Hello,

We are a start-up that automates small-batch assembly and lab work. We need a mobile manipulator: a battery vehicle with a six-axis collaborative arm that drives between benches, finds small parts and moves them. Pilot customers are waiting, so the first units matter more than a polished series, and details will change after their feedback. After that we expect 50 a year. It is a middle-priced product.

The arm must be our own design, with a 10 kg payload over its whole reach. It works on benches 700 to 1,000 mm high, at least 750 mm beyond either long side of the vehicle, and repeats within ±0.2 mm. The tool face follows ISO 9409-1-50-4-M6. The arm must also fit our fixed stands: four M8 on a 170 mm circle, with two 8 mm dowels on the same circle. First jobs are parts up to 0.5 kg and 20 mm wide. Please seal the arm to IP54.

The vehicle may be 1,200 mm long and 750 mm wide, arm aside, and 220 kg in all. It needs two set-down places at hand height for 100 N each and two lower ones for 200 N each. It drives at 1 m/s indoors, over 5 mm dips and 3° ramps, fully loaded. It must not tip over with the arm stretched out and loaded in any direction.

We use 48 V chargers, and the vehicle should dock by itself. Plan for six hours between charges at an average of 380 W.

People work around it. It must notice them on every side, have an emergency stop within reach from both long sides, and let someone push it away once stopped.

Regards

**Design reasoning**

**What the brief comes down to**

The hard case is 10 kg at the end of a stretched arm on a narrow vehicle. The payload alone gives 10 × 9.81 × 1.3 m = 128 N m. With the arm's own weight and the tooling I take 262 N m about the vehicle's middle, an estimate. The second case is grip: with 600 N of goods and 10 kg on the arm, about 260 kg has to climb 3°.

**1. The arm stands on a tower in the middle**

The arm's face is 1,080 mm up, so it works down onto the benches. Shelves at 957 mm and decks at 540 mm lie on both sides of the tower, and the tower holds much of the electronics. An arm on a low deck would take up a set-down place and swing its elbow among the goods.

The links are 612 and 572.3 mm, plus 115.7 mm at the wrist: 1,300 mm. Above a 700 mm bench, with the gripper pointing down, at least 1,250 mm is left. The widest point of the body is 350 mm from the middle, so the arm works at least 900 mm beyond it.

**2. Four castors wide apart, two drive wheels between them**

The castors stand 216 mm either side of the middle and 410 mm fore and aft. At 191 kg plus payload they resist 201 × 9.81 × 0.216 = 426 N m. With every castor swivelled 30 mm inward, 367 N m remains, against 262. Of the weight, 26 kg is ballast: two steel bars, welded in low between the chassis sides. Without them 319 N m would remain, too little for a ramp. A tilt test has to prove the margin.

A three-point stance would follow any floor. But with one castor at the front, the tipping line passes 104 mm from the middle, which gives 205 N m, and it falls over.

**3. Drive wheels on sprung rockers**

Drive wheels fixed rigidly between four castors would hang free over a 5 mm dip. So each shares a rocker with a small castor, pivoted 220 mm ahead of the wheel. A spring half way along presses the wheel down.

- Spring: 4 mm wire, 26 mm mean diameter, 7.5 coils, 19.8 N/mm. Fitted 20 mm short it gives 396 N, or 198 N at the wheel.
- Need: ramp 135 N + rolling 51 N, over two wheels, at a friction of 0.6: 155 N of load each.
- At the foot of a 3° ramp the wheel drops about 7.5 mm, and the spring still gives 161 N there.
- Each gear motor gives 1.27 × 20 × 0.9 = 23 N m, or 305 N at the tyre, against 93 N needed.

**4. Six joints in three sizes, with strain-wave gears**

A planetary gear with 3 arcminutes of play would let the tool wander 1.1 mm at 1,300 mm. Strain-wave units at 101 to 1 avoid that, and their crossed-roller bearings carry the link. The motor's code wheel resolves 1,180 × 4 × 101 steps a turn, 0.017 mm at full reach.

| Joint | Load at full reach | Reducer, average / peak | Motor × 101, before losses |
|---|---|---|---|
| Base | acceleration only | 281 / 433 N m | 343 N m |
| Shoulder | about 253 N m | 281 / 433 N m | 343 N m |
| Elbow | about 118 N m | 140 / 204 N m | 162 N m |
| Wrists | 15 N m from 10 kg at the flange | 39 / 54 N m | 42 N m |

The shoulder and elbow figures are estimates with 10 kg on top of the tooling. Standard reducers of these sizes average 216 and 108 N m, 15% and 8% too little, so both are of the high-torque series, which fits the same housings. At an efficiency of 0.65 the shoulder's motor gives 3.9 N m on the way up and 1.6 N m on the way down. That heats it like a steady 3.0 N m, and it bears 3.4. For the elbow it is 1.4 against 1.6 N m.

The tubes are 108 × 3 and 78 × 3 mm in 6061. At these moments they see about 10 MPa, so their diameter serves stiffness.

**5. A pin brake**

A spring pushes a pin between six spokes on the motor shaft, and a 2 W solenoid withdraws it. It takes up little length, since the star is 5 mm thick. The star slips at 3.1 N m in the shoulder, or 313 N m at the arm, so it holds the load and spares the gear. The price is sag: up to 60/101 = 0.6° a joint before the pin catches, which from the shoulder alone is 13.5 mm at full reach. That can pinch a hand, so at a stop, before the current goes, the controller has to raise each loaded joint by 0.6°, or less if it meets resistance, let its pin in and lower it gently onto the pin, which isn't programmed yet; for a power failure the force has to be measured, and if it is too high, the star needs more spokes.

**6. Joints that a straight hex driver can open**

Each link ends in a spigot inside a cup, held by radial screws. A rubber band covers them. Gaskets under the caps and sliding rings at the turning seams complete the sealing.

**7. Power inside the arm, tooling cables outside**

Two supply wires and a bus pair run through the hollow shafts from board to board. The tooling's two 4.5 mm cables don't fit side by side through a wrist's 8 mm bore, so they run in a 30 mm conduit on four clamps. While it is fitted, the controller limits the base to ±120° from the rest pose. That serves both long sides but not all of the door end.

**8. Safety**

Two 275° scanners in opposite corners look out through a slot round the body. Bumpers at both ends back them up. Each long side has a stop button at 812 mm. A key switch releases the wheel brakes for pushing.

**Making, at 50 a year with changes expected**

- Joint housings: A356, sand-cast round one core, then milled. Patterns are easier to alter than dies, and a solid block can't easily be hollowed behind the bulkhead.
- Caps, cable clamps, stop wells: PA12, sintered, with no tool to wait for.
- Covers: 2 mm 5052 sheet, laser-cut and bent, to keep mass down.
- Chassis: S235 plate, laser-cut, bent and welded, with two ballast bars sawn from 130 × 30 mm flat steel; axle holes are reamed after welding.
- Tower: box tube 30 mm wide, sawn and welded; a 12 mm 6061 plate on top takes the arm.
- Flanges, sockets, foot: 6061, turned, then drilled in jigs.
- Rotor shafts: C45, turned and ground for bearings.
- Seals: laser-cut foam and PTFE, and bands cut from rubber sleeve.
- Bought: reducers, motors, bearings, wheel drives, castors, battery, controllers, scanners, camera and gripper.

**Assembly and service**

1. Weld and coat the chassis and tower frame.
2. Fit the chassis's own castors, wheel drivers and scanners, then the rockers. Drop in the springs and screw down their caps.
3. Bolt on the tower. Add electronics, battery and arm plate.
4. Build each joint on the bench. Stack the arm outward from the foot, plug the wires, fit bands and caps.
5. Add tooling and conduit, then the covers.
6. Zero the joints, calibrate the camera, test every stop.

The battery comes out through the end door. A joint's board lies under its cap.

**Check against the brief**

| Target | Verdict |
|---|---|
| 10 kg payload | Met by estimate, also for steady moving up and down at full stretch: the reducers average 281 and 140 N m against 253 and 118 |
| 750 mm beyond either side | Met: at least 900 mm at the lowest bench |
| ±0.2 mm | To be tested |
| Tool face, stand pattern | Met: four M6 on 50 mm, and four M8 with two 8 mm dowels on 170 mm; a stand also needs a hole in the middle for the arm's wires |
| Parts of 0.5 kg, 20 mm | Stroke and force met: 26 mm, and 2 × 0.2 × 50 N = 20 N of friction holds 5 N. Picking straight down from a flat bench missed: the camera hangs 64 mm lower than the bare jaws, so they need fingers longer than that, which the model doesn't have; at 75 mm they would strike the shoulder's housing when wrist 1 turns about 96° from the rest pose, just past the ±90° that the controller allows it with the conduit, so their length and the arm's limits have to be worked out together. Finding the parts with the camera is to be tested |
| IP54 arm | To be tested |
| 1,200 × 750 mm | Met: 1,070 × 678 mm over bumpers, scanner guard and switch |
| 220 kg | Met by estimate: 165 kg and 26 kg of ballast; 15% more on the 165 would still be 216 kg in all |
| Set-down loads | To be tested |
| 1 m/s | Met: 150 rpm on a 150 mm wheel is 1.18 m/s |
| Dips and ramps, loaded | Drive force met: 305 N at each tyre against 93 N. Grip met by estimate: the spring alone gives 161 N of load against the 155 N needed at an assumed friction of 0.6, and the weight that rests on the rocker adds to it; the friction has to be measured, and a stronger spring fitted if it is too low; the pull that lifts the castors out of a sharp-edged dip has to be worked out |
| No tipping | Met by estimate with the arm held still on a level floor, 367 against 262 N m; across a ramp to be proved by the tilt test; the shoulder's full 330 N m would leave too little for a ramp, so the controller holds it to 290 N m at full reach, which limits its acceleration; the body may lean about 1.5° onto a rocker's stop, to be tested |
| 48 V, self-docking | 48 V met, with a contact plate on the end; docking to be tested |
| Six hours | Met by calculation: the vehicle parks with a tenth of its charge left, so 60 Ah give 0.9 × 2,880 Wh / 380 W = 6.8 h, which leaves about a tenth for ageing; 50 Ah would give only 5.7 h |
| People on every side | To be tested |
| Stops on both sides, pushing by hand | Stops met; the brakes release only while the battery has charge and its isolator is on, and the effort of pushing is to be tested; a flat vehicle first gets a charged battery through the end door |
| Middle price | Not costed |

design.py (build123d, millimetres) builds the pieces and their assembly, and ends with product, the parts list, where each made piece names the folder of its shop programs. Its other words: bodies: what moves as one, the first standing still; joins: how the copies of a body hold; joints: a tree, each at 0 in the pose drawn; stops: copies that meet at the end of a range; couples: gears, screws, belts and cables; rolls: how it runs on the floor; springs: their two ends; cables: drawn only; order: each copy with the way it comes from, and how far; show: about six seconds of the product at work; along: threaded on before the wire is fixed; carries: the load of its use; yearly: how many are made in a year; spec: the ratings, loads, sizes and flows of such a product; drives: what moves each axis; tools: tool points with their payload. Part 1 of 5:

FILE: design.py
"""Mobile manipulator: a differential-drive vehicle with a tower, two shelves and a six-axis 10 kg collaborative arm."""

from math import asin, atan2, cos, degrees, hypot, radians, sin, sqrt, tan
from types import SimpleNamespace as Sizes

from build123d import *


# ---------------------------------------------------------------- arm: axes
LID_Z = 1080  # the arm's mounting face
SHOULDER_HEIGHT, SHOULDER_OFFSET, UPPER_ARM, ELBOW_OFFSET, FOREARM, WRIST, TOOL_FACE = 128, 176, 612, 127.8, 572.3, 115.7, 92.2
BASE_ANGLE, SHOULDER_ANGLE, ELBOW_ANGLE, WRIST_1_ANGLE, WRIST_2_ANGLE = 10, -1.7, 138.7, -46, 3
ELBOW_LIMIT, JOINT_LIMIT, RATIO = 160, 360, 101

# ---------------------------------------------------------------- arm: joint modules
# z runs along the joint's axis toward the cap, x along the side branch; 0 is where the two axes cross.
# What the large joints share, and what the small ones share
LARGE = Sizes(coupling=13.5, seat=10, spigot=11.5, rim=9, spigot_wall=7, screw=4, screws=10, screw_length=10, screw_z=6.6, counterbore=9.1, sleeve=3, floor=5, hub=30, wall=4.5,
              bearing=(25, 37, 7), seal=(20, 26, 4), shaft_end=24, flats=22, shaft_bore=17.5, circlip=Sizes(groove=22.9, t=1.2, lug=4.4, back=3, hole=2),
              tube=16, tube_seat=15, tube_bore=13, tube_bush=(17, 23), star=22, standoffs=31, motor_ring=34, output_ring=26, board=41, wire=3,
              dowel=4, dowel_shank=3, dowel_length=10, cap_in=9, post=11, lead=2.2, lead_r=27, lead_pitch=6, lead_pad=2, plugs=(21, 29))
SMALL = Sizes(coupling=10.5, seat=7.5, spigot=9, rim=8.5, spigot_wall=6, screw=3, screws=8, screw_length=8, screw_z=5.3, counterbore=6.8, sleeve=3, floor=4, hub=24, wall=4,
              bearing=(17, 26, 5), seal=(14, 20, 3), shaft_end=16, flats=14.5, shaft_bore=12, circlip=Sizes(groove=15.2, t=1, lug=3.7, back=2.2, hole=1.7),
              tube=11, tube_seat=10, tube_bore=8, tube_bush=(12, 18), star=16, standoffs=22, motor_ring=26, output_ring=19, board=33, wire=2.6,
              dowel=3, dowel_shank=2.5, dowel_length=10, cap_in=6.5, post=9, lead=1.6, lead_r=20.5, lead_pitch=4.8, lead_pad=1.55, plugs=(16, 23.5))
LIP, BAND_T, BAND_SUNK, BAND_STRETCH, GASKET_T, GASKET_GAP, CAP_WALL = 2, 2, 0.8, 0.6, 1.5, 1.05, 2.5
HEAD_DEPTH = 5  # of a coupling's screws under the band's seat
CUSHION_T, CUSHION_GAP = 1, 0.7  # the foam behind a slide ring, free and squeezed
MOTOR_WALL, SHIELD_T, SHIELD_PILOT, SHIELD_LIP, WAVE_GAP, GEAR_PILOT_DEPTH, STANDOFF, BOARD_T = 7, 4, 2, 1.8, 0.7, 2.5, 12, 1.6
STAR_T, STAR_SPOKES, STAR_LEAD_IN, CLUTCH_T, PIN_D, PIN_Z, PIN_STROKE, SOLENOID, SOLENOID_EARS = 5, 6, 0.4, 0.5, 3, 4.5, 3, (15, 10, 9), 15
CODE_GAP, RING_GAP, RING_T, RING_LIP, RING_SCREW = 1.8, 1.5, 5, 0.8, (2.5, 4)  # the encoder rings, under and over the board
TUBE_LIP, TUBE_BUSH, NOSE_ROOM, BUS_WIRE = 2, (4, 1), 1, 2
CLOCK_PIN, CLOCK_PLAY = (3, 8), 0.05  # one dowel clocks each coupling and each end of a tube
SHIELD_SCREW_ANGLES, STANDOFF_ANGLES, SOLENOID_ANGLE, LEAD_ANGLE, LEAD_HOLE = (45, 135, 225, 315), (0, 120, 240), 180, 90, 3.4
GEAR_SCREWS, OUTPUT_SCREWS = 12, 12
OUTPUT_DOWEL_ANGLE = 180 / OUTPUT_SCREWS  # between two screws
TUBE_PLUG_ANGLE, BRANCH_PLUG_ANGLE, PLUG_PINS, BRAKE_PADS = 0, -35, (-6.5, -1.5, 6), (4, 10)  # on the driver boards: plus, minus and bus
SLIP, SPIGOT_PLAY, PRESS, BOND, TUBE_BOND = 0.04, 0.12, 0.015, 0.06, 0.3  # on the diameter: located fit, coupling, bearing seat, bonded seat, the same in drawn tube
DOWEL_PRESS = 0.02  # the hole that keeps an m6 dowel is reamed this much under size
DIAMOND, DIAMOND_PLAY = (0.4, 0.7), 0.02  # a diamond pin's head: the half diagonals of its rhombus, in diameters, and its play over the lands
FLAT_PLAY = 0.1  # across the shaft's flats in the wave generator; the round faces centre it and retaining compound fills the gap
RETAINERS, RETAINER_R, RETAINER_DEPTH, RETAINER_WASHER = 3, 22, 7, (3.2, 9, 0.8)  # M3 screws whose washers lap a large joint's front bearing
CODE_PRESS = 0.04  # a code wheel's H7 bore on the ground end of the shaft; a puller takes it off


def module(name, kind, **own):
    """One size of joint, with the heights of its parts worked out from the mouth of the housing inward."""
    s = Sizes(name=name, **{**vars(kind), **own})
    s.spigot_r = s.r - s.rim
    s.shoulder_z = -s.mouth - s.coupling  # where the next link's shoulder meets the output flange
    s.output_z = s.shoulder_z + s.spigot + 1 + s.floor
    s.gear_z = s.output_z + s.gear_length  # the reducer's seat on the bulkhead
    s.bulkhead_z = s.gear_z + s.bulkhead
    s.front_z = s.gear_z + GEAR_PILOT_DEPTH + 1.5  # front bearing
    s.stack_z = s.front_z + s.bearing[2] + 1 + s.winding
    s.shield_z = s.stack_z + s.stack + s.winding + 1 + SHIELD_PILOT
    s.rear_z = s.shield_z + SHIELD_T - SHIELD_LIP - WAVE_GAP - s.bearing[2]  # rear bearing, inside the end windings
    s.star_z = s.shield_z + SHIELD_T + 0.4 + s.circlip.t  # between two circlips
    s.ring_z = s.star_z + STAR_T + s.circlip.t  # motor encoder
    s.board_z = s.shield_z + SHIELD_T + STANDOFF
    s.encoder_z = s.board_z + BOARD_T + RING_GAP  # output encoder
    s.tube_end = s.encoder_z + RING_T - RING_LIP
    s.shield_r = s.stator / 2 + MOTOR_WALL
    return s


SIZE4 = module("Shoulder", LARGE, r=75, mouth=79, branch=83.5, branch_r=75, blend=8, rim_z=52, slant=19, cap_z=34, cap_slant=7, cap_r=68, cap_edge=10,
               cap_screws=(30, 90, 150, 210, 270, 330), gear=142, gear_length=44, gear_ring=24, gear_pcd=132, gear_screw=5, gear_pilot=90, output=97,
               output_pcd=72, output_screw=5, bulkhead=9, stator=100, stack=25, winding=6, gap=75, rotor_bore=40, floor=10, dowel_length=16, sleeve=10)
SIZE3 = module("Elbow", LARGE, r=59, mouth=61, branch=62, branch_r=59, blend=4, rim_z=35, slant=24, cap_z=29, cap_slant=8, cap_r=53, cap_edge=7,
               cap_screws=(55, 180, 305), gear=110, gear_length=34, gear_ring=18, gear_pcd=102, gear_screw=4, gear_pilot=70, output=76,
               output_pcd=57, output_screw=4, bulkhead=8, stator=70, stack=22, winding=5, gap=51, rotor_bore=40)
SIZE2 = module("Wrist", SMALL, r=45, mouth=52.5, branch=52.7, branch_r=45, blend=7, rim_z=28, slant=23, cap_z=23, cap_slant=7, cap_r=40, cap_edge=6,
               cap_screws=(55, 180, 305), gear=80, gear_length=27, gear_ring=14, gear_pcd=74, gear_screw=3, gear_pilot=50, output=54,
               output_pcd=40, output_screw=3, bulkhead=7, stator=50, stack=14, winding=4, gap=35, rotor_bore=26)
# The forearm's side of the elbow has no drive: the elbow's barrel and cap, with a branch of the wrist's size.
KNUCKLE = Sizes(**{**vars(SIZE3), "mouth": ELBOW_OFFSET + SIZE3.shoulder_z, "branch": 72, "branch_r": SIZE2.r, "blend": 8, "rim_z": 30})
# That branch carries the elbow's whole moment, so its coupling has the large joints' spigot and screws
FORE_ROOT = Sizes(**{**vars(LARGE), "name": "Forearm", "r": SIZE2.r, "spigot_r": SIZE2.r - LARGE.rim, "screws": 14})

# ---------------------------------------------------------------- arm: foot, tubes, tool
FOOT_D, FOOT_T, FOOT_PCD, FOOT_DOWEL, FOOT_HOLE = 190, 14, 170, 8, 40
UPPER_TUBE, UPPER_WALL, FORE_TUBE, FORE_WALL, TUBE_LAP, SOCKET_FLARE = 108, 3, 78, 3, 25, 5
UPPER_PIN_ANGLE, FORE_PIN_ANGLE = 180, 0
CUP_FILLET, UNDERCUT = 1.2, (2, 5)  # in the shoulder's socket: the radius at the cup's floor, and radius and width at the sleeve's root
TOOL_BOSS, TOOL_BOSS_H, TOOL_PCD, TOOL_RECESS, TOOL_RECESS_H, TOOL_DOWEL = 63, 6.5, 50, 31.5, 6, 6  # ISO 9409-1-50-4-M6
TOOL_SOCKET_ANGLE, TOOL_SOCKET_Z, TOOL_SOCKET_FLAT, TOOL_SOCKET_WIDTH, TOOL_FLOOR = 180, 11, 40, 14, 14
TOOL_SOCKET_PITCH, TOOL_CONVERTER = 1, (25.4, 25.4, 10)
PLATE_X, PLATE_T, PLATE_HUB = (-102, 152), 6, 64
CAMERA, CAMERA_X, BRACKET_T, BRACKET_SCREWS, CAMERA_SCREWS = (58, 48, 160), -73, 8, 18, (40, 120)
GRIPPER, GRIPPER_X, GRIPPER_SCREWS, GRIPPER_RAIL, JAW, JAW_STROKE, PINION_D = (38, 48, 70), 127, 15, (28, 50, 19), (16, 16, 7), 13, 6
GRIP_TURN = degrees(2 * JAW_STROKE / PINION_D)
CONDUIT, CONDUIT_GAP, CLAMP_T, CLAMP_WALL, CLAMP_SLIT, CLAMP_EAR, CLAMP_BOSS = 30, 8, 10, 4, 1, 8.5, 18.5
UPPER_CLAMPS, FORE_CLAMPS = (205, 495), (175, 462)  # along the tubes, from the shoulder and from the elbow
HOLDER, HOLDER_SPOT, HOLDER_SCREWS, CONDUIT_DROP = (30, 12), (55, 70), 9, 58  # holds the conduit's end under the tool plate

# ---------------------------------------------------------------- shop standards
CLEAR = {2: 2.4, 3: 3.4, 4: 4.5, 5: 5.5, 6: 6.6, 8: 9}
PITCH = {2: 0.4, 2.5: 0.45, 3: 0.5, 4: 0.7, 5: 0.8, 6: 1, 8: 1.25}
CLINCH = {3: (4.2, 6.3, 1.5), 4: (5.4, 7.9, 2), 5: (6.4, 8.7, 2), 6: (8.7, 11, 4), 8: (10.5, 12.7, 5.5)}  # self-clinching nuts: hole, body, height
RIVET_NUT = {4: (6, 6.9, 10, 4.5), 6: (9, 9.9, 14, 6.5)}  # blind rivet nuts: hole, head, length, thread
CLINCH_HOLE = {m: sizes[0] for m, sizes in CLINCH.items()}
SINK = 0.3  # countersunk heads lie this far under the face
UP, DOWN = (Align.CENTER, Align.CENTER, Align.MIN), (Align.CENTER, Align.CENTER, Align.MAX)
X, Y, Z = Vector(1, 0, 0), Vector(0, 1, 0), Vector(0, 0, 1)

# ---------------------------------------------------------------- body: covers
END_X, SIDE_Y, CORNER, COVER_T, COVER_R, SEAM = 520, 308, 50, 2, 2, 0.6
SKIRT_Z, SHELL_Z, SKIRT_SEAM_X, TOWER_X = (25, 176), (224, 540), 399, 144
SKIRT_SIDE_SCREWS, SKIRT_END_SCREWS = (393, (60, 152)), (131, 82)
SHELL_SCREW_X, SHELL_SCREW_Y, SHELL_SCREW_Z, DECK_FLANGE = 196, 145, 502, 50
PANEL_SCREWS_Z, COVER_SCREW_Y, COVER_MID_SCREW_Z = (275, 468, 568, 789, 1010), 225, 840
SHELF_X, SHELF_Y, SHELF_Z, SHELF_SCREW = 480, 155, (887, 957), (160, 920)
SHELF_PLAY = 0.5  # on each side of its bracket, for bends and paint
SLOT_Y, SLOT_Z = (165, 183), (895, 936)  # spare cable slot beside each shelf
DOOR_Y, DOOR_Z, DOOR_GAP, DOOR_PIN_IN, DOOR_PIN, DOOR_OPEN = 194, (230, 454), 2, 8, 5, 90
PULL_Y, PULL_Z, PULL_DEPTH, LUG = (106, 158), (295, 385), 18, (18, 20, 10)
DOOR_RAIL, DOOR_TAIL, DOOR_POST, DOOR_LIFT, CATCH_Z, CATCH_SCREWS = 310, 50, (20, 5), 0.7, 420, 16
SCREEN, SCREEN_Z, SCREEN_STUDS = (169, 99), 977, (95, 45)
STOP_Z, WELL_D, WELL_DEPTH, WELL_STUDS, BUTTON_X, BUTTON_Z, BUTTON_D = 812, 72, 40, 46, 42, 756, 16
UPRIGHT_Z, UPRIGHT_D, GUARD, GUARD_Z, GUARD_SCREWS = 304, 60, (68, 42), (269, 298), (26, 276)
BUMPER_Z, BUMPER_DEPTH, BUMPER_END, BUMPER_SCREW_SEAT = (26, 46), 15, (401, 415), 8
BOX_X, BOX_Y, BOX_H, BOX_SCREWS = 50, (124, 266), 44, (150, 240)
PAD, PAD_SPOTS = (70, 2), ((-385, -215), (-205, 215), (385, -215), (205, 215))
FAN, FAN_HOLES, FAN_SPOTS, INLET_Z, CHARGE_Z, CHARGE_POLES = (80, 25), 71.5, ((-50, 950), (50, 950)), 340, 300, 30
RELEASE_SPOT, ANTENNA_SPOT, ISOLATOR_Z, ISOLATOR, PANEL_HOLE = (-60, 1014), (60, 1014), 560, (50, 70, 56), 22.3  # on the rear panel

# ---------------------------------------------------------------- body: chassis and drives
WAIST_X, WAIST_Y, FRAME_Z, WHEEL_D, WHEEL_W, TRACK = 429, 217, 226, 150, 40, 524
SCANNER, SCANNER_Z = (462, 256), 142
CHASSIS_T, CHASSIS_FLANGE, KEEL_X, KEEL_Z, CASTOR_T = 4, 30, 254, 30, 5
BALLAST_X, BALLAST_T = (115, 245), 30  # clear of the motors' cables, and under the swing axle
# Each drive wheel shares a rocker with the small castor ahead of it; the large castors are fixed. A preloaded spring presses each rocker's wheel end
# down, so the tyre keeps its grip when an uneven floor takes load off the pivot. The springs are too weak to lift the body off its castors.
# The castors stand wide so that the vehicle doesn't tip at full reach; seen from low down their treads just show under the skirt
CASTOR, CASTOR_PLATE, CASTOR_HOLES, CASTOR_TRAIL = (410, 216), (77, 67, 2.5), (61.5, 51.5), 30
SMALL_CASTOR, LARGE_CASTOR = Sizes(name="Castor", d=75, h=100), Sizes(name="Large castor", d=100, h=125)
PIVOT_X, AXLE_D, SWING_T, SWING_WEB, SWING_END, SWING_HUB, WHEEL_ROOM = 220, 20, 40, 18, 325, 48, 82
SPRING, SPRING_X, SPRING_BORE, SPRING_POCKET = Sizes(wire=4, outer=30, coils=7.5, free=80, fitted=60), PIVOT_X / 2, 32, 6
SPRING_LUG, SPRING_SHEET, SPRING_CORNER, SPRING_SCREWS, SPRING_TAB, TAB_PLAY = 70, 6, 6, 25, 30, 0.25
SPRING_CAP, SPRING_PILOT, SPRING_SPIGOT = 35, (SPRING_BORE - 0.4, 3, 0.5), (21.2, 9, 1)  # the cap's width; diameter, length and lead-in of its two steps
SEAT_T, SEAT_X, SEAT_SCREWS, SEAT_INSIDE = 12, (240, 290, 370, 450), (255, 310), 181
GEARBOX_D, GEARBOX_PILOT, GEARBOX_PCD, BUSH, BUMP = 80, 50, 66, (23, 15, 30, 1.5), 10
WALL_WINDOW, WALL_WINDOW_Y, PLATE_WINDOW, PLATE_WINDOW_Y = (90, 50, 15), 140, (190, 130, 20), 105  # cable ways
SIDE_RELIEF, WALL_RELIEF, CASTOR_RELIEF, NOSE_RELIEF = (110, 95, 80, 80), (120, 78, 140, 56), (345, 130, 300), (85, 200, 40)  # windows that save weight: middle, then size
RAIL, RAIL_CORNER, NOSE_Y, RAIL_HOLE = (6, 25), 52, 230, 8  # the steel bar behind each bumper, and the hole for the bumper's leads
STRAP, STRAP_Z = (25, 3, 45), 50
BRACKET_SHEET, FRAME_BOLTS, SCANNER_SCREWS, WALL_SCREWS, WALL_CABLE, BUMPER_CABLE_X = 3, (170, 400), (450, 480), ((160, 185), 158), (110, 165), 480

# ---------------------------------------------------------------- body: upper frame and electrics
LOAD_T, TUBE, TUBE_WALL, BEAM_H, BEAM_WALL, SHELF_RAIL_H, LID_T = 3, 30, 2, 80, 3, 50, 12
SHELF_RAIL_Z, MID_TIE_Z, LID_SCREWS, LID_CABLE_Y = 928, 650, (80, 240), 175
GLAND, TOOL_CABLE, TOOL_CABLE_PITCH, LOAD_RELIEF = (20, 1.5), 4.5, 6, (200, 240, 20)
POSTS_X, POSTS_Y, POST_D = (185, 405), 165, 20
BATTERY, BATTERY_PLUG, BATTERY_X, BATTERY_LUGS, TRAY_H, TRAY_STOP = (320, 300, 218), (18, 32, 30), -310, 100, 30, 200
CONTROLLER_X, DRIVER_Z, PLATE_HALF, PLATE_SCREWS, PLATE_FLANGE = 295, 150, 110, 80, 22
POWER_BOARD, POWER_BOARD_Z, POWER_BOARD_HOLES = (130, 70), 514, (60, 30)
POWER_PLUGS = [(-55, -10), *((-38 + 12 * k, 25) for k in range(8))]  # the inlet and the eight fused outlets
# Cased units: width, height, depth, and where their plugs sit across the front.
UNITS = {"Fuse holder": (26, 70, 35, ((0, -22), (0, 22))), "Contactor": (40, 70, 50, ((0, -24), (0, 0), (0, 24))),
         "Fuse block": (150, 40, 35, ((-60, -10), (20, -10), (-60, 10), (-20, 10), (20, 10), (60, 10), (-20, -10))), "Converter": (150, 80, 35, ((-60, -25), (60, 25), (-60, 25))),
         "Safety controller": (150, 80, 50, (*((x, -25) for x in range(-60, 61, 20)), (-60, 25), (-30, 25), (0, 25), (60, 25), *((x, 0) for x in range(-50, 51, 20)))),
         "Navigation controller": (170, 100, 45, ((-70, -35), (-45, -35), (0, -35), (45, -35), (70, -35), (-70, 35), (0, 35), (70, 35))),
         "Vision computer": (160, 90, 55, ((-60, -30), (0, 30), (60, 30))), "Wireless switch": (170, 30, 30, tuple((x, 0) for x in range(-72, 73, 24))),
         "Wheel driver": (130, 80, 35, ((-48, 20), (-16, 20), (16, 20), (48, 20), (-32, -10), (0, -10), (32, -10))),
         "Arm controller": (451, 168, 150, tuple((x, 60) for x in (-120, -60, -30, 0, 60, 90, 30, -90)))}
ON_PLATE = (("Fuse holder", 75, 300), ("Contactor", 10, 300), ("Contactor", -62, 300), ("Fuse block", 0, 365), ("Converter", 0, 435), ("Safety controller", 0, 610),
            ("Navigation controller", 0, 710), ("Vision computer", 0, 820), ("Wireless switch", 0, 893))
EAR, EAR_T, PLUG_H = 7, 2, 8


# ================================================================ features that many pieces use
def polar(r, angle, z=0):
    return Vector(r * cos(radians(angle)), r * sin(radians(angle)), z)


def circle_of(r, count, z=0, start=0):
    return [polar(r, start + k * 360 / count, z) for k in range(count)]


def facing(at, way):
    """A place whose z points along way."""
    return Plane(origin=at, z_dir=way).location


def frame(origin, x, z):
    return Plane(origin=origin, x_dir=x, z_dir=z).location


def chamfered(points):
    """A turned section's corners (r, z); a third number chamfers that corner."""
    out = []
    for before, here, after in zip([points[-1], *points], points, [*points[1:], points[0]]):
        if len(here) == 2:
            out.append(here)
            continue
        for other in (before, after):
            share = here[2] / hypot(other[0] - here[0], other[1] - here[1])
            out.append((here[0] + (other[0] - here[0]) * share, here[1] + (other[1] - here[1]) * share))
    return out


def section(points, plane=Plane.XZ):
    return Face(Wire.make_polygon([plane.from_local_coords(p) for p in chamfered(points)]))


def ring(inside, outside, z0, z1, edge=0):
    """The section of a plain ring, by its diameters."""
    c = (edge,) if edge else ()
    return [(inside / 2, z0, *c), (outside / 2, z0, *c), (outside / 2, z1, *c), (inside / 2, z1, *c)]


def turned(points):
    with BuildPart() as part:
        revolve(section(points), Axis.Z)
    return part.part


def drill(spots, d, depth, way=Z):
    """Holes from the spots into the piece; way points out of the face. Spots that are Locations bring their own way."""
    with Locations(*[p if isinstance(p, Location) else facing(p, way) for p in spots]):
        Cylinder(d / 2, depth, align=DOWN, mode=Mode.SUBTRACT)


def sink_d(m):
    return 2.24 * m + 2 * SINK


def countersink(spots, m, depth, way=Z):
    """Clearance holes for ISO 10642 screws."""
    with Locations(*[p if isinstance(p, Location) else facing(p, way) for p in spots]):
        add(turned([(0, 0), (sink_d(m) / 2, 0), (CLEAR[m] / 2, (CLEAR[m] - sink_d(m)) / 2), (CLEAR[m] / 2, -depth), (0, -depth)]), mode=Mode.SUBTRACT)


def block(x, y, z, mode=Mode.ADD):
    """A box between two x, two y and two z."""
    with Locations((sum(x) / 2, sum(y) / 2, sum(z) / 2)):
        Box(abs(x[1] - x[0]), abs(y[1] - y[0]), abs(z[1] - z[0]), mode=mode)


def both(v):
    return (-v, v)


def flange(a, b, out, up, leg, t, r):
    """A square bend and its leg. It starts at the line a-b on the sheet's outer face, runs on along out and turns toward up; leg is measured outside."""
    a, b, big = Vector(a), Vector(b), r + t
    at = lambda u, v: a + out * u + up * v
    arc = lambda radius: Edge.make_three_point_arc(at(0, big - radius), at(radius / sqrt(2), big - radius / sqrt(2)), at(radius, big))
    lines = [(at(0, 0), at(0, t)), (at(r, big), at(r, leg)), (at(r, leg), at(big, leg)), (at(big, leg), at(big, big))]
    extrude(Face(Wire([arc(big), arc(r), *(Edge.make_line(*line) for line in lines)])), (b - a).length, dir=(b - a).normalized())


def tapped(m, spots, depth, way=Z):
    """The tapped holes of a bought unit, for its entry in product."""
    return [{"male": False, "d": m, "pitch": PITCH[m], "from": Vector(p), "to": Vector(p) - way * depth} for p in spots]


# ================================================================ standard parts
def shank(m, length, top=0):
    return [(0, -length), (m / 2, -length, 0.12 * m), (m / 2, top)]


def screw(points, key, top, depth):
    with BuildPart() as part:
        revolve(section(points), Axis.Z)
        with BuildSketch(Plane.XY.offset(top)):
            RegularPolygon(key / 2, 6, major_radius=False)
        extrude(amount=-depth, mode=Mode.SUBTRACT)
    return part.part


def cap_screw(m, length):  # ISO 4762
    head, key = {2: (3.8, 1.5), 3: (5.5, 2.5), 4: (7, 3), 5: (8.5, 4), 6: (10, 5), 8: (13, 6)}[m]
    return screw([*shank(m, length), (head / 2, 0), (head / 2, m, 0.1 * m), (0, m)], key, m, 0.55 * m)


def sunk_screw(m, length):  # ISO 10642
    return screw([*shank(m, length, -0.62 * m), (1.12 * m, 0), (0, 0)], {3: 2, 4: 2.5, 5: 3, 6: 4}[m], 0, 0.4 * m)


def button_screw(m, length):  # ISO 7380
    r, h = 0.95 * m, 0.55 * m
    return screw([*shank(m, length), (r, 0), (r, 0.15 * h), (0.8 * r, 0.6 * h), (0.42 * r, h), (0, h)], {3: 2, 4: 2.5}[m], h, 0.6 * h)


def set_screw(m, length):  # ISO 4026
    return screw([*shank(m, length), (0, 0)], 0.52 * m, 0, 1.2)


def nut(m):  # ISO 4032
    flats, height = {3: (5.5, 2.4), 4: (7, 3.2)}[m]
    with BuildPart() as part:
        with BuildSketch():
            RegularPolygon(flats / 2, 6, major_radius=False)
            Circle(m / 2, mode=Mode.SUBTRACT)
        extrude(amount=height)
    return part.part


def dowel(d, length):  # ISO 2338
    return turned([(0, 0), (d / 2, 0, 0.1 * d), (d / 2, length, 0.1 * d), (0, length)])


def diamond_pin(s):
    """Clocks an output flange on its reducer. It is pressed in up to its head, whose two lands lie across the radius, so that only the hub centres."""
    d, r, head, (x, y) = s.dowel, s.dowel_shank / 2, (s.dowel - DIAMOND_PLAY) / 2, (share * s.dowel for share in DIAMOND)
    with BuildPart() as part:
        revolve(section([(0, 0), (r, 0, 0.1 * d), (r, s.floor), (head, s.floor), (head, s.dowel_length, 0.15 * d), (0, s.dowel_length)]), Axis.Z)
        with BuildSketch(Plane.XY.offset(s.floor)):
            Circle(d)
            Polygon((x, 0), (0, y), (-x, 0), (0, -y), mode=Mode.SUBTRACT)
        extrude(amount=s.dowel_length, mode=Mode.SUBTRACT)
    return part.part


def washer(inside, outside, t):
    return turned(ring(inside, outside, 0, t))


def clinch_nut(m):
    hole, body, height = CLINCH[m]
    return turned([(m / 2, -0.9), (hole / 2, -0.9), (hole / 2, 0), (body / 2, 0), (body / 2, height), (m / 2, height)])


def rivet_seat(m):
    """The countersink that takes a rivet nut's head flush."""
    hole, head, _, _ = RIVET_NUT[m]
    return [(head / 2, 0), (hole / 2, (hole - head) / 2)]


def rivet_nut(m):  # without the collar that setting folds behind the wall
    hole, _, length, thread = RIVET_NUT[m]
    neck = 0.6 * m
    return turned([(neck, 0), *rivet_seat(m), (hole / 2, -length, 0.4), (m / 2, -length), (m / 2, thread - length), (neck, thread - length)])


def rivet_thread(m):
    _, _, length, thread = RIVET_NUT[m]
    return tapped(m, [(0, 0, thread - length)], thread)


def bearing_inner(s):
    bore, outside, width = s.bearing
    land = (bore + 0.32 * (outside - bore)) / 2
    return turned([(bore / 2, 0, 0.2), (land, 0), (land, width / 3), (land - 0.6, width / 3), (land - 0.6, width * 2 / 3), (land, width * 2 / 3), (land, width), (bore / 2, width, 0.2)])


def bearing_outer(s):
    bore, outside, width = s.bearing
    split, race = (bore + 0.32 * (outside - bore)) / 2 + 0.05, (outside - 0.32 * (outside - bore)) / 2
    return turned([(split, 0.3), (race, 0.3), (race, 0), (outside / 2, 0, 0.2), (outside / 2, width, 0.2), (race, width), (race, width - 0.3), (split, width - 0.3),
                   (split, width * 2 / 3 - 0.02), (split - 0.6, width * 2 / 3 - 0.02), (split - 0.6, width / 3 + 0.02), (split, width / 3 + 0.02)])


def circlip(c):  # DIN 471, as it sits in its groove
    r, gap = c.groove / 2, 0.9 * c.lug
    with BuildPart() as part:
        with BuildSketch():
            with Locations((0, 0.2 * c.back)):
                Circle(r + 0.8 * c.back)
            with Locations((0, -0.6 * r)):
                Rectangle(3 * gap, r + c.lug, align=(Align.CENTER, Align.MAX))
            Circle(r + c.lug, mode=Mode.INTERSECT)
            Circle(r, mode=Mode.SUBTRACT)
            Rectangle(gap, 3 * r, align=(Align.CENTER, Align.MAX), mode=Mode.SUBTRACT)
            with Locations(*[(x, -sqrt((r + c.lug - c.hole) ** 2 - gap**2)) for x in both(gap)]):
                Circle(c.hole / 2, mode=Mode.SUBTRACT)
        extrude(amount=c.t)
    return part.part


def shaft_seal(d, outside, width):
    """Its open side and its lip face the grease, at +z."""
    r, wall = d / 2, outside / 2 - 0.9
    return turned([(r + 0.7, 0), (outside / 2, 0, 0.3), (outside / 2, width), (wall, width), (wall, 1), (r + 1.3, 1), (r + 0.8, width - 0.2), (r, width - 1)])


def standoff():  # M3, male below and female above
    with BuildPart() as part:
        with BuildSketch():
            RegularPolygon(2.75, 6, major_radius=False)
        extrude(amount=STANDOFF)
        Cylinder(1.5, 6, align=DOWN)
        drill([(0, 0, STANDOFF)], 3, 7)
    return part.part


def o_ring(bore, cord):
    with BuildPart() as part:
        Torus((bore + cord) / 2, cord / 2)
    return part.part


# ================================================================ arm: housings and caps
def slanted(z, slant):
    """The plane through height z on the axis that rises toward the branch."""
    return Plane(origin=(0, 0, z), x_dir=(cos(radians(slant)), 0, sin(radians(slant))), z_dir=(-sin(radians(slant)), 0, cos(radians(slant))))


def slanted_disc(r, z, slant):
    """A barrel's section in such a plane."""
    return Face(Wire([Edge.make_ellipse(r / cos(radians(slant)), r, slanted(z, slant))]))


def branch_plane(s):
    """On the branch's shoulder, looking outward."""
    return Plane(origin=(s.branch, 0, 0), x_dir=Z, z_dir=X)


def branch_kind(s):
    return FORE_ROOT if s is KNUCKLE else s


def spigot_section(s):
    """The male half of a coupling, standing on its shoulder."""
    r, bore = s.spigot_r - SPIGOT_PLAY / 2, s.spigot_r - s.spigot_wall
    return [(bore, 0), (r, 0), (r, s.spigot, 0.5), (bore, s.spigot)]


def coupling_spots(s, r, z=0, way=1):  # under the band
    """The radial screws of a coupling whose shoulder lies at z and whose spigot points along way."""
    return [facing(p, (p.X, p.Y, 0)) for p in circle_of(r, s.screws, z + way * s.screw_z, 180 / s.screws)]


def clock_spot(s):
    """The dowel in a coupling's shoulder, between two screws."""
    return Vector(s.r - s.rim / 2, 0, 0)


def drill_spigot(s, base):
    """base lies on the shoulder and looks along the spigot."""
    drill([base * p for p in coupling_spots(s, s.spigot_r + 1)], s.screw, s.spigot_wall + 3)
    drill([base * Pos(clock_spot(s))], CLOCK_PIN[0] + CLOCK_PLAY, CLOCK_PIN[1] / 2 + 1)


def add_spigot(s, plane):
    with Locations(plane):
        add(turned(spigot_section(s)))
    drill_spigot(s, plane.location)


def cap_spots(s, rim_z):
    """The flats under the cap's posts, just below the slanted rim."""
    spots = [polar(s.r - s.cap_in, angle) for angle in s.cap_screws]
    return [Vector(p.X, p.Y, round(rim_z + (p.X - 3) * tan(radians(s.slant)) - 1, 1)) for p in spots]


def tee(s, past=30):
    """Barrel and branch with the blend between them, both running past their ends."""
    with BuildPart() as body:
        Cylinder(s.r, 2 * (s.r + past), rotation=(0, 0, 180))
        with Locations(Plane(origin=(0, 0, 0), x_dir=-Z, z_dir=X)):
            Cylinder(s.branch_r - 0.5, s.branch + past, align=UP)
        fillet([e for e in body.edges() if e.geom_type not in (GeomType.LINE, GeomType.CIRCLE)], s.blend)
    return body.part


def barrel_room(s, top):
    """The cored room above the bulkhead, or all through the elbow's forearm side."""
    inner = s.r - s.wall
    if s is KNUCKLE:
        bore = s.spigot_r - s.spigot_wall
        return [(0, -top), (bore, -top), (bore, 4 - s.mouth), (inner, 10 - s.mouth), (inner, top), (0, top)]
    return [(s.shield_r, s.bulkhead_z, 2), (inner, s.bulkhead_z, 2), (inner, top), (0, top), (0, s.shield_z + 2), (s.shield_r, s.shield_z + 2)]


def cored_room(s, past=30):
    """What the sand core leaves open in barrel and branch: all but the motor's tube and the bosses of the cap."""
    k = branch_kind(s)
    inner, bore = s.branch_r - 0.5 - s.wall, k.spigot_r - k.spigot_wall
    with BuildPart() as room:
        with Locations(branch_plane(s)):
            add(turned([(0, 8 - s.branch), (inner, 8 - s.branch), (inner, -10), (bore, -4), (bore, past), (0, past)]))
        if s is not KNUCKLE:
            with Locations((0, 0, s.bulkhead_z + 3)):
                Cylinder(s.r, 2 * s.r, align=DOWN, mode=Mode.SUBTRACT)
            Cylinder(s.shield_r + 3, 3 * s.r, mode=Mode.SUBTRACT)
        revolve(section(barrel_room(s, s.r + past), Plane.XZ.rotated((0, 0, 180))), Axis.Z)
        for p, angle in zip(cap_spots(s, s.rim_z), s.cap_screws):
            with BuildSketch(Plane.XY.offset(p.Z - 12)):
                with Locations(Rot(0, 0, angle) * Pos(s.r - s.cap_in + 1, 0)):
                    SlotCenterToCenter(2, s.post)
            extrude(amount=21, mode=Mode.SUBTRACT)
    return room.part


def machined_room(s):
    """Mouth, reducer's pilot, bearing seat and stator seat."""
    _, outside, width = s.bearing
    lip, seat, step = outside / 2 - 1.8, (outside - PRESS) / 2, s.stator / 2 - 1.5
    return [(0, -s.mouth), (s.gear / 2 + 0.5, -s.mouth), (s.gear / 2 + 0.5, s.gear_z), (s.gear_pilot / 2, s.gear_z, 0.5), (s.gear_pilot / 2, s.gear_z + GEAR_PILOT_DEPTH),
            (lip, s.gear_z + GEAR_PILOT_DEPTH), (lip, s.front_z), (seat, s.front_z), (seat, s.front_z + width, 0.5),
            (step, s.front_z + width), (step, s.stack_z), ((s.stator + BOND) / 2, s.stack_z),
            ((s.stator + BOND) / 2, s.shield_z, 0.5), (s.shield_r + 1, s.shield_z), (s.shield_r + 1, s.shield_z + 3), (0, s.shield_z + 3)]


def gear_spots(s, z):
    return circle_of(s.gear_pcd / 2, GEAR_SCREWS, z, 15)


def shield_spots(s, z):
    return [polar(s.shield_r - MOTOR_WALL / 2, angle, z) for angle in SHIELD_SCREW_ANGLES]


def retainer_spots(s, lift=0):
    """These keep the front bearing on its lip against the wave generator's thrust, which reverses. In a wrist the wave washer is strong enough for that."""
    return circle_of(RETAINER_R, RETAINERS, s.front_z + s.bearing[2] + lift) if s in (SIZE4, SIZE3) else []


def housing(s):
    with BuildPart() as part:
        add(tee(s))
        split(bisect_by=Plane.XY.offset(-s.mouth), keep=Keep.TOP)
        split(bisect_by=branch_plane(s), keep=Keep.BOTTOM)
        split(bisect_by=slanted(s.rim_z, s.slant), keep=Keep.BOTTOM)
        if s is not KNUCKLE:  # the motor's tube may stand out of the slanted rim
            with Locations((0, 0, s.bulkhead_z)):
                Cylinder(s.shield_r + 1, s.shield_z - s.bulkhead_z, align=UP)
        add(cored_room(s), mode=Mode.SUBTRACT)
        add_spigot(branch_kind(s), branch_plane(s))
        if s is KNUCKLE:
            add_spigot(s, Plane(origin=(0, 0, -s.mouth), x_dir=X, z_dir=-Z))
        else:
            revolve(section(machined_room(s)), Axis.Z, mode=Mode.SUBTRACT)
            drill(gear_spots(s, s.gear_z), s.gear_screw, s.bulkhead + 2, -Z)
            drill(shield_spots(s, s.shield_z), 3, 9)
        if retainer_spots(s):
            drill(retainer_spots(s), 3, RETAINER_DEPTH)  # blind, so that the reducer's grease stays out
        drill(cap_spots(s, s.rim_z), 6, 8, -Z)
        drill(cap_spots(s, s.rim_z), 3, 9)
    return part.part


def cap_screws(s):
    """For each screw of a cap whose rim lies at z = 0: its flat, the height of its head, and its length."""
    out = []
    for p in cap_spots(s, s.rim_z):
        p = p - Z * s.rim_z
        crown = s.cap_z + p.X * tan(radians(s.cap_slant))
        length = max(n for n in (10, 12, 16, 20, 25, 30, 35, 40, 45, 50) if p.Z - 6 + n <= crown - 0.4 * s.cap_edge - 4)
        out.append((p, p.Z - 6 + length, length))
    return out


def cap_body(s, wall=0):
    low = GASKET_GAP / cos(radians(s.slant)) - (0.5 if wall else 0)
    with BuildPart() as body:
        loft([slanted_disc(s.r - 0.4 - wall, low, s.slant), slanted_disc(s.cap_r - wall, s.cap_z - wall, s.cap_slant)], ruled=True)
        fillet(body.faces().filter_by(GeomType.PLANE).sort_by(Axis.Z)[-1].edges(), s.cap_edge - wall)
    return body.part


def cap_notch(s, angle, z, width):
    """Round about a screw of the cap, and running out through the side wall."""
    with BuildSketch(Plane.XY.offset(z)) as notch:
        with Locations(Rot(0, 0, angle) * Pos(s.r - s.cap_in / 2, 0)):
            SlotCenterToCenter(s.cap_in, width)
    return notch.sketch


def cap(s):
    low = GASKET_GAP / cos(radians(s.slant))
    with BuildPart() as posts:
        for angle in s.cap_screws:
            extrude(cap_notch(s, angle, -s.r, s.post), 2 * s.r)
    with BuildPart() as part:
        add(cap_body(s))
        extrude(slanted_disc(s.r + 0.7, low, s.slant), 2.5, dir=Z)  # the bead round the rim
        add(cap_body(s, CAP_WALL).cut(*posts.solids()), mode=Mode.SUBTRACT)
        for (p, head, _), angle in zip(cap_screws(s), s.cap_screws):
            with Locations(p):
                Cylinder(2.75, 7, align=UP)  # finds the housing's counterbore and limits the gasket's squeeze
            extrude(cap_notch(s, angle, head, s.post - 3), s.r, mode=Mode.SUBTRACT)  # open to the side, so that no feather edge is left
            drill([(p.X, p.Y, head)], CLEAR[3], s.r)
    return part.part


def gasket(s):
    stretch = 1 / cos(radians(s.slant))
    with BuildPart() as part:
        with BuildSketch():
            Ellipse(s.r * stretch, s.r)
            Ellipse((s.r - 4.5) * stretch, s.r - 4.5, mode=Mode.SUBTRACT)
            with Locations(*[((p.X + 0.5 * GASKET_T * sin(radians(s.slant))) * stretch, p.Y) for p in cap_spots(s, 0)]):
                Circle(s.post / 2 + 0.5)
                Circle(3.6, mode=Mode.SUBTRACT)
        extrude(amount=GASKET_T)
    return part.part


# ================================================================ arm: inside the joints
def cup_section(s):
    """The female half of a coupling, from the floor of its bore round the lip to the end of the band's seat."""
    return [(s.spigot_r, s.spigot + 1), (s.spigot_r, 0, 0.5), (s.r, 0, 0.3), (s.r, LIP), (s.r - BAND_SUNK, LIP), (s.r - BAND_SUNK, LIP + s.seat)]


def counterbore_depth(s):
    """From the band's seat to the cone that takes a coupling screw's head."""
    return HEAD_DEPTH - (s.counterbore - 2.24 * s.screw) / 2


def drill_cup(s):
    """The heads lie at the bottom of counterbores, close to the spigot, so that the screws are sheared and not bent."""
    wide, narrow, floor = s.counterbore / 2, CLEAR[s.screw] / 2, -counterbore_depth(s)
    with Locations(*coupling_spots(s, s.r - BAND_SUNK)):
        add(turned([(0, BAND_SUNK), (wide, BAND_SUNK), (wide, floor), (narrow, floor + narrow - wide), (narrow, -s.rim), (0, -s.rim)]), mode=Mode.SUBTRACT)
    drill([clock_spot(s)], CLOCK_PIN[0] - DOWEL_PRESS, CLOCK_PIN[1] / 2, -Z)


def nose_z(s):
    """The front of the wave generator; from here on the shaft's nose runs in the seal."""
    return s.gear_z - s.gear_length / 2


def seal_z(s):
    return nose_z(s) - NOSE_ROOM - s.seal[2]


def tube_seat_z(s):
    """From and to: where the output flange holds the wire tube."""
    return s.output_z - s.floor + TUBE_LIP, seal_z(s) - 1.5 - NOSE_ROOM


def output_flange_section(s):
    """Its hub centres it in the reducer and holds the seal and the wire tube, which stops on a lip."""
    under, top, neck, pilot = s.spigot + 1, s.spigot + 1 + s.floor, s.gear / 2, (s.hub - SLIP) / 2
    nose, seal, width = s.seal
    lip, mouth, seat = (z - s.shoulder_z for z in (*tube_seat_z(s), seal_z(s)))
    tube, room = (s.tube_seat + BOND) / 2, nose / 2 + NOSE_ROOM
    return [(s.tube_bore / 2, under, 0.5), *cup_section(s), (neck, LIP + s.seat), (neck, top, 0.5), (pilot, top), (pilot, seat + width, 0.5), (seal / 2, seat + width, 0.5),
            (seal / 2, seat), (room, seat), (room, mouth), (tube, mouth, 0.5), (tube, lip), (s.tube_bore / 2, lip)]


def output_spots(s, z):
    return circle_of(s.output_pcd / 2, OUTPUT_SCREWS, z)


def output_dowel(s, z):
    return polar(s.output_pcd / 2, OUTPUT_DOWEL_ANGLE, z)


def output_flange(s):
    with BuildPart() as part:
        revolve(section(output_flange_section(s)), Axis.Z)
        drill_cup(s)
        drill(output_spots(s, s.spigot + 1), CLEAR[s.output_screw], s.floor, -Z)
        drill([output_dowel(s, s.spigot + 1)], s.dowel_shank - DOWEL_PRESS, s.floor, -Z)
    return part.part


def slide_ring_t(s):
    return round(s.coupling - LIP - s.seat - CUSHION_GAP, 1)


def seam_ring(s, t):
    """The slide ring that rubs on the housing's mouth, or the cushion that presses it there."""
    return washer(s.gear + 0.3, 2 * (s.r - BAND_SUNK) - 0.3, t)


def band_width(s):
    return s.coupling - LIP - 0.5


def band_d(s):
    """Over the free band, which its seat stretches."""
    return 2 * (s.r - BAND_SUNK - BAND_STRETCH + BAND_T)


def band(s):
    return washer(band_d(s) - 2 * BAND_T, band_d(s), band_width(s))


def wire_tube_section(s):
    """Both ends are turned: one for the output flange, the other for the bush and the encoder ring."""
    (low, mouth), end, neck = tube_seat_z(s), (s.tube_seat - SLIP) / 2, s.board_z - 4
    return [(s.tube_bore / 2, low), (end, low, 0.3), (end, mouth + 0.5), (s.tube / 2, mouth + 1), (s.tube / 2, neck - 0.5), (end, neck), (end, s.tube_end, 0.3), (s.tube_bore / 2, s.tube_end)]


def tube_bush(s):
    (d, collar), (length, t), bore = s.tube_bush, TUBE_BUSH, (s.tube_seat + SLIP) / 2
    return turned([(bore, t), (collar / 2, t), (collar / 2, 0), (d / 2, 0), (d / 2, t - length, 0.3), (bore, t - length, 0.3)])


def ring_screw_spot(r):
    return Vector(-r, 0, (RING_T - RING_LIP) / 2)


def output_ring(s):
    """Its lip stops on the wire tube's end, which sets the gap to the sensor."""
    under = RING_T - RING_LIP
    with BuildPart() as part:
        revolve(section([(s.tube_seat / 2, 0, 0.3), (s.output_ring / 2, 0), (s.output_ring / 2, RING_T, 0.3), (s.tube_bore / 2, RING_T, 0.4), (s.tube_bore / 2, under), (s.tube_seat / 2, under)]), Axis.Z)
        drill([ring_screw_spot(s.output_ring / 2)], RING_SCREW[0], (s.output_ring - s.tube_bore) / 2, -X)
    return part.part


def ring_thread(s):
    return tapped(RING_SCREW[0], [ring_screw_spot(s.output_ring / 2)], (s.output_ring - s.tube_seat) / 2, -X)


def shaft_top(s):
    return s.board_z - CODE_GAP


def motor_ring(s):
    return washer(s.shaft_end - SLIP - CODE_PRESS, s.motor_ring, shaft_top(s) - s.ring_z)


def rotor_shaft_section(s):
    bore, _, width = s.bearing
    end, journal, shoulder, seat = (s.shaft_end - SLIP) / 2, (bore + 0.01) / 2, bore / 2 + 1.3, (s.rotor_bore - BOND) / 2
    rotor0, rotor1, nose, tip = s.stack_z - 1, s.stack_z + s.stack + 1, s.seal[0] / 2, tube_seat_z(s)[1] + NOSE_ROOM
    collar = min(rotor0 - 2, s.front_z + width + 3)
    return [(s.shaft_bore / 2, tip), (nose, tip, 0.5), (nose, nose_z(s)), (end, nose_z(s), 0.3), (end, s.front_z - 1.5), (journal, s.front_z - 0.5), (journal, s.front_z + width),
            (shoulder, s.front_z + width), (shoulder, collar), (seat + 1.5, collar), (seat + 1.5, rotor0), (seat, rotor0), (seat, rotor1, 0.5), (shoulder, rotor1), (shoulder, s.rear_z),
            (journal, s.rear_z), (journal, s.rear_z + width + 0.5), (end, s.rear_z + width + 1.5), (end, shaft_top(s), 0.3), (s.shaft_bore / 2, shaft_top(s))]


def circlips_z(s):
    return s.star_z - s.circlip.t, s.star_z + STAR_T


def shaft_grooves(s):
    """From and to, for each circlip."""
    return [(z - 0.05, z + s.circlip.t + 0.05) for z in circlips_z(s)]


def shaft_flats(s):
    """From and to: the flats that drive the wave generator."""
    return nose_z(s), s.gear_z - 2


def rotor_shaft(s):
    with BuildPart() as part:
        revolve(section(rotor_shaft_section(s)), Axis.Z)
        for groove in shaft_grooves(s):
            revolve(section(ring(s.circlip.groove, s.shaft_end + 1, *groove)), Axis.Z, mode=Mode.SUBTRACT)
        for side in both(1):
            block(both(s.r), (side * (s.flats - FLAT_PLAY) / 2, side * s.r), shaft_flats(s), Mode.SUBTRACT)
    return part.part

def end_shield_section(s):
    r, low, floor, pilot = s.bearing[1] / 2, round(s.rear_z - s.shield_z, 2), SHIELD_T - SHIELD_LIP, s.stator / 2
    return [(r + 0.01, low, 0.5), (r + 2.5, low, 0.5), (r + 2.5, -SHIELD_PILOT), (pilot, -SHIELD_PILOT, 0.5), (pilot, 0), (s.shield_r, 0), (s.shield_r, SHIELD_T, 0.5),
            (r - 2.5, SHIELD_T), (r - 2.5, floor), (r + 0.01, floor)]


def solenoid_place(s):
    return Rot(0, 0, SOLENOID_ANGLE) * Pos(s.star + 1 + SOLENOID[0] / 2, 0, 0)


def solenoid_ears(s, z):
    return [(solenoid_place(s) * Pos(-3, y, z)).position for y in both(SOLENOID_EARS / 2)]


def lead_spots(s, r, z):
    """The motor's three leads, side by side."""
    return [Vector(r, k * s.lead_pitch, z).rotate(Axis.Z, LEAD_ANGLE) for k in (-1, 0, 1)]


def winding_r(s):
    return s.stator / 2 - 4.5


def plug_pins(r, angle, z):
    return [Vector(r, y, z).rotate(Axis.Z, angle) for y in PLUG_PINS]


def brake_pads(s, z):
    return [(solenoid_place(s) * Pos(BRAKE_PADS[0], y, z)).position for y in both(BRAKE_PADS[1])]


def standoff_spots(s, z):
    return [polar(s.standoffs, angle, z) for angle in STANDOFF_ANGLES]


def end_shield(s):
    with BuildPart() as part:
        revolve(section(end_shield_section(s)), Axis.Z)
        through = SHIELD_T + SHIELD_PILOT
        drill(shield_spots(s, SHIELD_T), CLEAR[3], through)
        drill(standoff_spots(s, SHIELD_T), 3, through)
        drill(solenoid_ears(s, SHIELD_T), 2, through)
        drill(lead_spots(s, winding_r(s), SHIELD_T), LEAD_HOLE, through)
    return part.part


def lead_bush():
    r, t = LEAD_HOLE / 2, SHIELD_T + SHIELD_PILOT
    return turned([(1.2, 1), (2.2, 1), (2.2, 0), (r, 0), (r, -t), (r + 0.35, -t), (r - 0.1, -t - 0.8), (1.2, -t - 0.8)])


def star_bore(s):
    return s.shaft_end + 2 * CLUTCH_T


def clutch_ring(s):
    return washer(s.shaft_end - SLIP - 0.02, star_bore(s) + 0.02, STAR_T)


def brake_star(s, grinding=0):
    with BuildPart() as part:
        with BuildSketch():
            Circle(s.star - 4)
            with PolarLocations(s.star - 3, STAR_SPOKES, 180 / STAR_SPOKES):
                RectangleRounded(5.6, 4, 0.8)
            Circle(star_bore(s) / 2 - grinding, mode=Mode.SUBTRACT)
        extrude(amount=STAR_T)
        if not grinding:
            chamfer([e for e in part.edges().filter_by(GeomType.CIRCLE) if e.is_closed], STAR_LEAD_IN)
    return part.part


def driver_board(s):
    with BuildPart() as part:
        Cylinder(s.board, BOARD_T, align=UP)
        drill([(0, 0, BOARD_T)], s.tube_bush[0], BOARD_T)
        drill(standoff_spots(s, BOARD_T), 3.2, BOARD_T)
        drill(lead_spots(s, s.lead_r, BOARD_T), s.lead_pad, BOARD_T)
    return part.part


def gear_seal(s):
    """Bore and cord of the O-ring behind the reducer."""
    return s.gear_pilot + 8, 2


def reducer_case(s):
    """Flexspline and outer ring of the crossed-roller bearing; z = 0 on the seat."""
    seal, pilot, back = (gear_seal(s)[0] + 2) / 2, (s.gear_pilot - SLIP) / 2, s.gear_pilot / 2 - 4
    with BuildPart() as part:
        revolve(section([(back, 2), (pilot, 2, 0.3), (pilot, 0), (seal - 1.4, 0), (seal - 1.4, -1.5), (seal + 1.4, -1.5), (seal + 1.4, 0), (s.gear / 2, 0, 0.5), (s.gear / 2, -s.gear_ring, 0.5),
                         (s.output / 2 + 5, -s.gear_ring), (s.output / 2 + 5, 4 - s.gear_length, 0.5), (s.output / 2 + 0.3, 4 - s.gear_length), (s.output / 2 + 0.3, -s.gear_length / 2), (back, -s.gear_length / 2)]), Axis.Z)
        drill(gear_spots(s, 0), CLEAR[s.gear_screw], s.gear_ring)
    return part.part


def reducer_output(s):
    """Circular spline and inner ring; z = 0 on the output face."""
    with BuildPart() as part:
        revolve(section(ring(s.hub, s.output, 0, s.gear_length / 2 - 0.3, 0.3)), Axis.Z)
        drill(output_spots(s, 0), s.output_screw, 2 * s.output_screw + 2, -Z)
        drill([output_dowel(s, 0)], s.dowel, s.dowel_length + 1 - s.floor, -Z)
    return part.part


def wave_generator(s):
    length = s.gear_length / 2 - 2
    with BuildPart() as part:
        Cylinder(s.gear_pilot / 2 - 4.3, length, align=UP)
        with BuildSketch():
            Circle(s.shaft_end / 2)
            Rectangle(2 * s.shaft_end, s.flats, mode=Mode.INTERSECT)
        extrude(amount=length, mode=Mode.SUBTRACT)
    return part.part


def stator(s):
    with BuildPart() as part:
        revolve(section(ring(s.gap, s.stator, 0, s.stack)), Axis.Z)
        with PolarLocations(s.gap / 2, 18):
            Box(2.4, 1.2, s.stack, align=UP, mode=Mode.SUBTRACT)
    return part.part


def windings(s):
    return turned(ring(s.gap + 2.6, s.stator - 4.4, 0, s.winding, 1))


def rotor(s):
    with BuildPart() as part:
        revolve(section(ring(s.rotor_bore, s.gap - 1.2, -1, s.stack + 1)), Axis.Z)
        with PolarLocations(s.gap / 2 - 0.6, 20):
            Box(3, 0.5, 3 * s.stack, mode=Mode.SUBTRACT)
    return part.part


def solenoid():
    length, width, height = SOLENOID
    with BuildPart() as part:
        Box(length, width, height, align=UP)
        block((-5.5, -0.5), both(SOLENOID_EARS / 2 + 2.5), (0, 1))
        drill([(-3, y, 1) for y in both(SOLENOID_EARS / 2)], CLEAR[2], 1)
        drill([(-length / 2, 0, PIN_Z)], PIN_D + 0.1, length - 2, -X)
    return part.part


def brake_pin():
    with BuildPart() as part:
        with Locations(facing((-SOLENOID[0] / 2, 0, PIN_Z), X)):
            Cylinder(PIN_D / 2, SOLENOID[0] - 2, align=UP)
    return part.part


# ================================================================ arm: foot, tubes and tool
def foot_section():
    s, top = SIZE4, SHOULDER_HEIGHT + SIZE4.shoulder_z
    bore, r = s.spigot_r - s.spigot_wall, s.spigot_r - SPIGOT_PLAY / 2
    return [(s.r - 8, 0, 0.5), (FOOT_D / 2, 0, 0.5), (FOOT_D / 2, FOOT_T, 1), (s.r, FOOT_T, 1), (s.r, top, 0.3), (r, top), (r, top + s.spigot, 0.5), (bore, top + s.spigot),
            (bore, top - 4), (FOOT_HOLE / 2, top - 4, 0.5), (FOOT_HOLE / 2, top - 9, 0.5), (s.r - 8, top - 9)]


def foot_bolts(z):
    return circle_of(FOOT_PCD / 2, 4, z, 45)


def foot_dowels(z):
    return circle_of(FOOT_PCD / 2, 2, z)


def make_foot():
    with BuildPart() as part:
        revolve(section(foot_section()), Axis.Z)
        drill(foot_bolts(FOOT_T), 8.5, FOOT_T)
        drill(foot_dowels(0), FOOT_DOWEL + 0.05, 10, -Z)
        drill_spigot(SIZE4, Pos(0, 0, SHOULDER_HEIGHT + SIZE4.shoulder_z))
    return part.part


def socket_length(s):
    """From a branch's shoulder to the end of the tube."""
    return s.coupling + SOCKET_FLARE


def sleeve_r(tube, wall):
    return tube / 2 - wall - TUBE_BOND / 2


def socket_section(s, tube, wall):
    """A coupling's cup with a sleeve that is bonded into the tube."""
    sleeve, face = sleeve_r(tube, wall), socket_length(s)
    bore = sleeve - s.sleeve
    return [(bore, s.spigot + 1), *cup_section(s)[:-1], (s.r - BAND_SUNK, s.coupling), (tube / 2, face), (sleeve, face), (sleeve, face + TUBE_LAP, 1), (bore, face + TUBE_LAP)]


def lap_spot(r, angle, z):
    """The dowel through tube and sleeve, which keeps the axes parallel while the bond cures."""
    return facing(polar(r, angle, z), polar(1, angle))


def socket(s, tube, wall, angle):
    with BuildPart() as part:
        with BuildSketch(Plane.XZ) as profile:
            add(section(socket_section(s, tube, wall), Plane.XY))
            if s is SIZE4:  # the shoulder's whole moment crosses from the wide cup to the narrow sleeve, so both corners on its way are round
                (radius, width), sleeve, face = UNDERCUT, sleeve_r(tube, wall), socket_length(s)
                floor = [(sleeve - radius, face + width - radius), (sleeve - radius, face)]
                Polygon(*floor, (sleeve, face), (sleeve, face + width), align=None, mode=Mode.SUBTRACT)
                fillet([profile.vertices().sort_by_distance(p)[0] for p in floor], radius)
                fillet(profile.vertices().sort_by_distance(cup_section(s)[0])[0], CUP_FILLET)
        revolve(axis=Axis.Z)
        drill_cup(s)
        drill([lap_spot(tube / 2, angle, socket_length(s) + TUBE_LAP / 2)], CLOCK_PIN[0] + CLOCK_PLAY, wall + s.sleeve + 2)
    return part.part


UPPER_SPAN = (SIZE4.branch + socket_length(SIZE4), UPPER_ARM - SIZE3.branch - socket_length(SIZE3))
FORE_SPAN = (KNUCKLE.branch + socket_length(FORE_ROOT), FOREARM - SIZE2.branch - socket_length(SIZE2))


def tube_pins(d, span, angle):
    return [lap_spot(d / 2, angle, z) for z in (TUBE_LAP / 2, span[1] - span[0] - TUBE_LAP / 2)]


def link_tube(d, wall, span, angle):
    with BuildPart() as part:
        revolve(section(ring(d - 2 * wall, d, 0, span[1] - span[0])), Axis.Z)
        drill(tube_pins(d, span, angle), CLOCK_PIN[0] - DOWEL_PRESS, CLOCK_PIN[1])
    return part.part


TOOL_LENGTH = TOOL_FACE + SIZE2.shoulder_z


def tool_flange_section():
    s = SIZE2
    bore, r = s.spigot_r - s.spigot_wall, s.spigot_r - SPIGOT_PLAY / 2
    return [(0, TOOL_RECESS_H), (TOOL_RECESS / 2, TOOL_RECESS_H), (TOOL_RECESS / 2, 0, 0.5), (TOOL_BOSS / 2, 0, 0.5), (TOOL_BOSS / 2, TOOL_BOSS_H), (s.r, TOOL_BOSS_H, 2),
            (s.r, TOOL_LENGTH, 0.3), (r, TOOL_LENGTH), (r, TOOL_LENGTH + s.spigot, 0.5), (bore, TOOL_LENGTH + s.spigot), (bore, TOOL_FLOOR), (0, TOOL_FLOOR)]
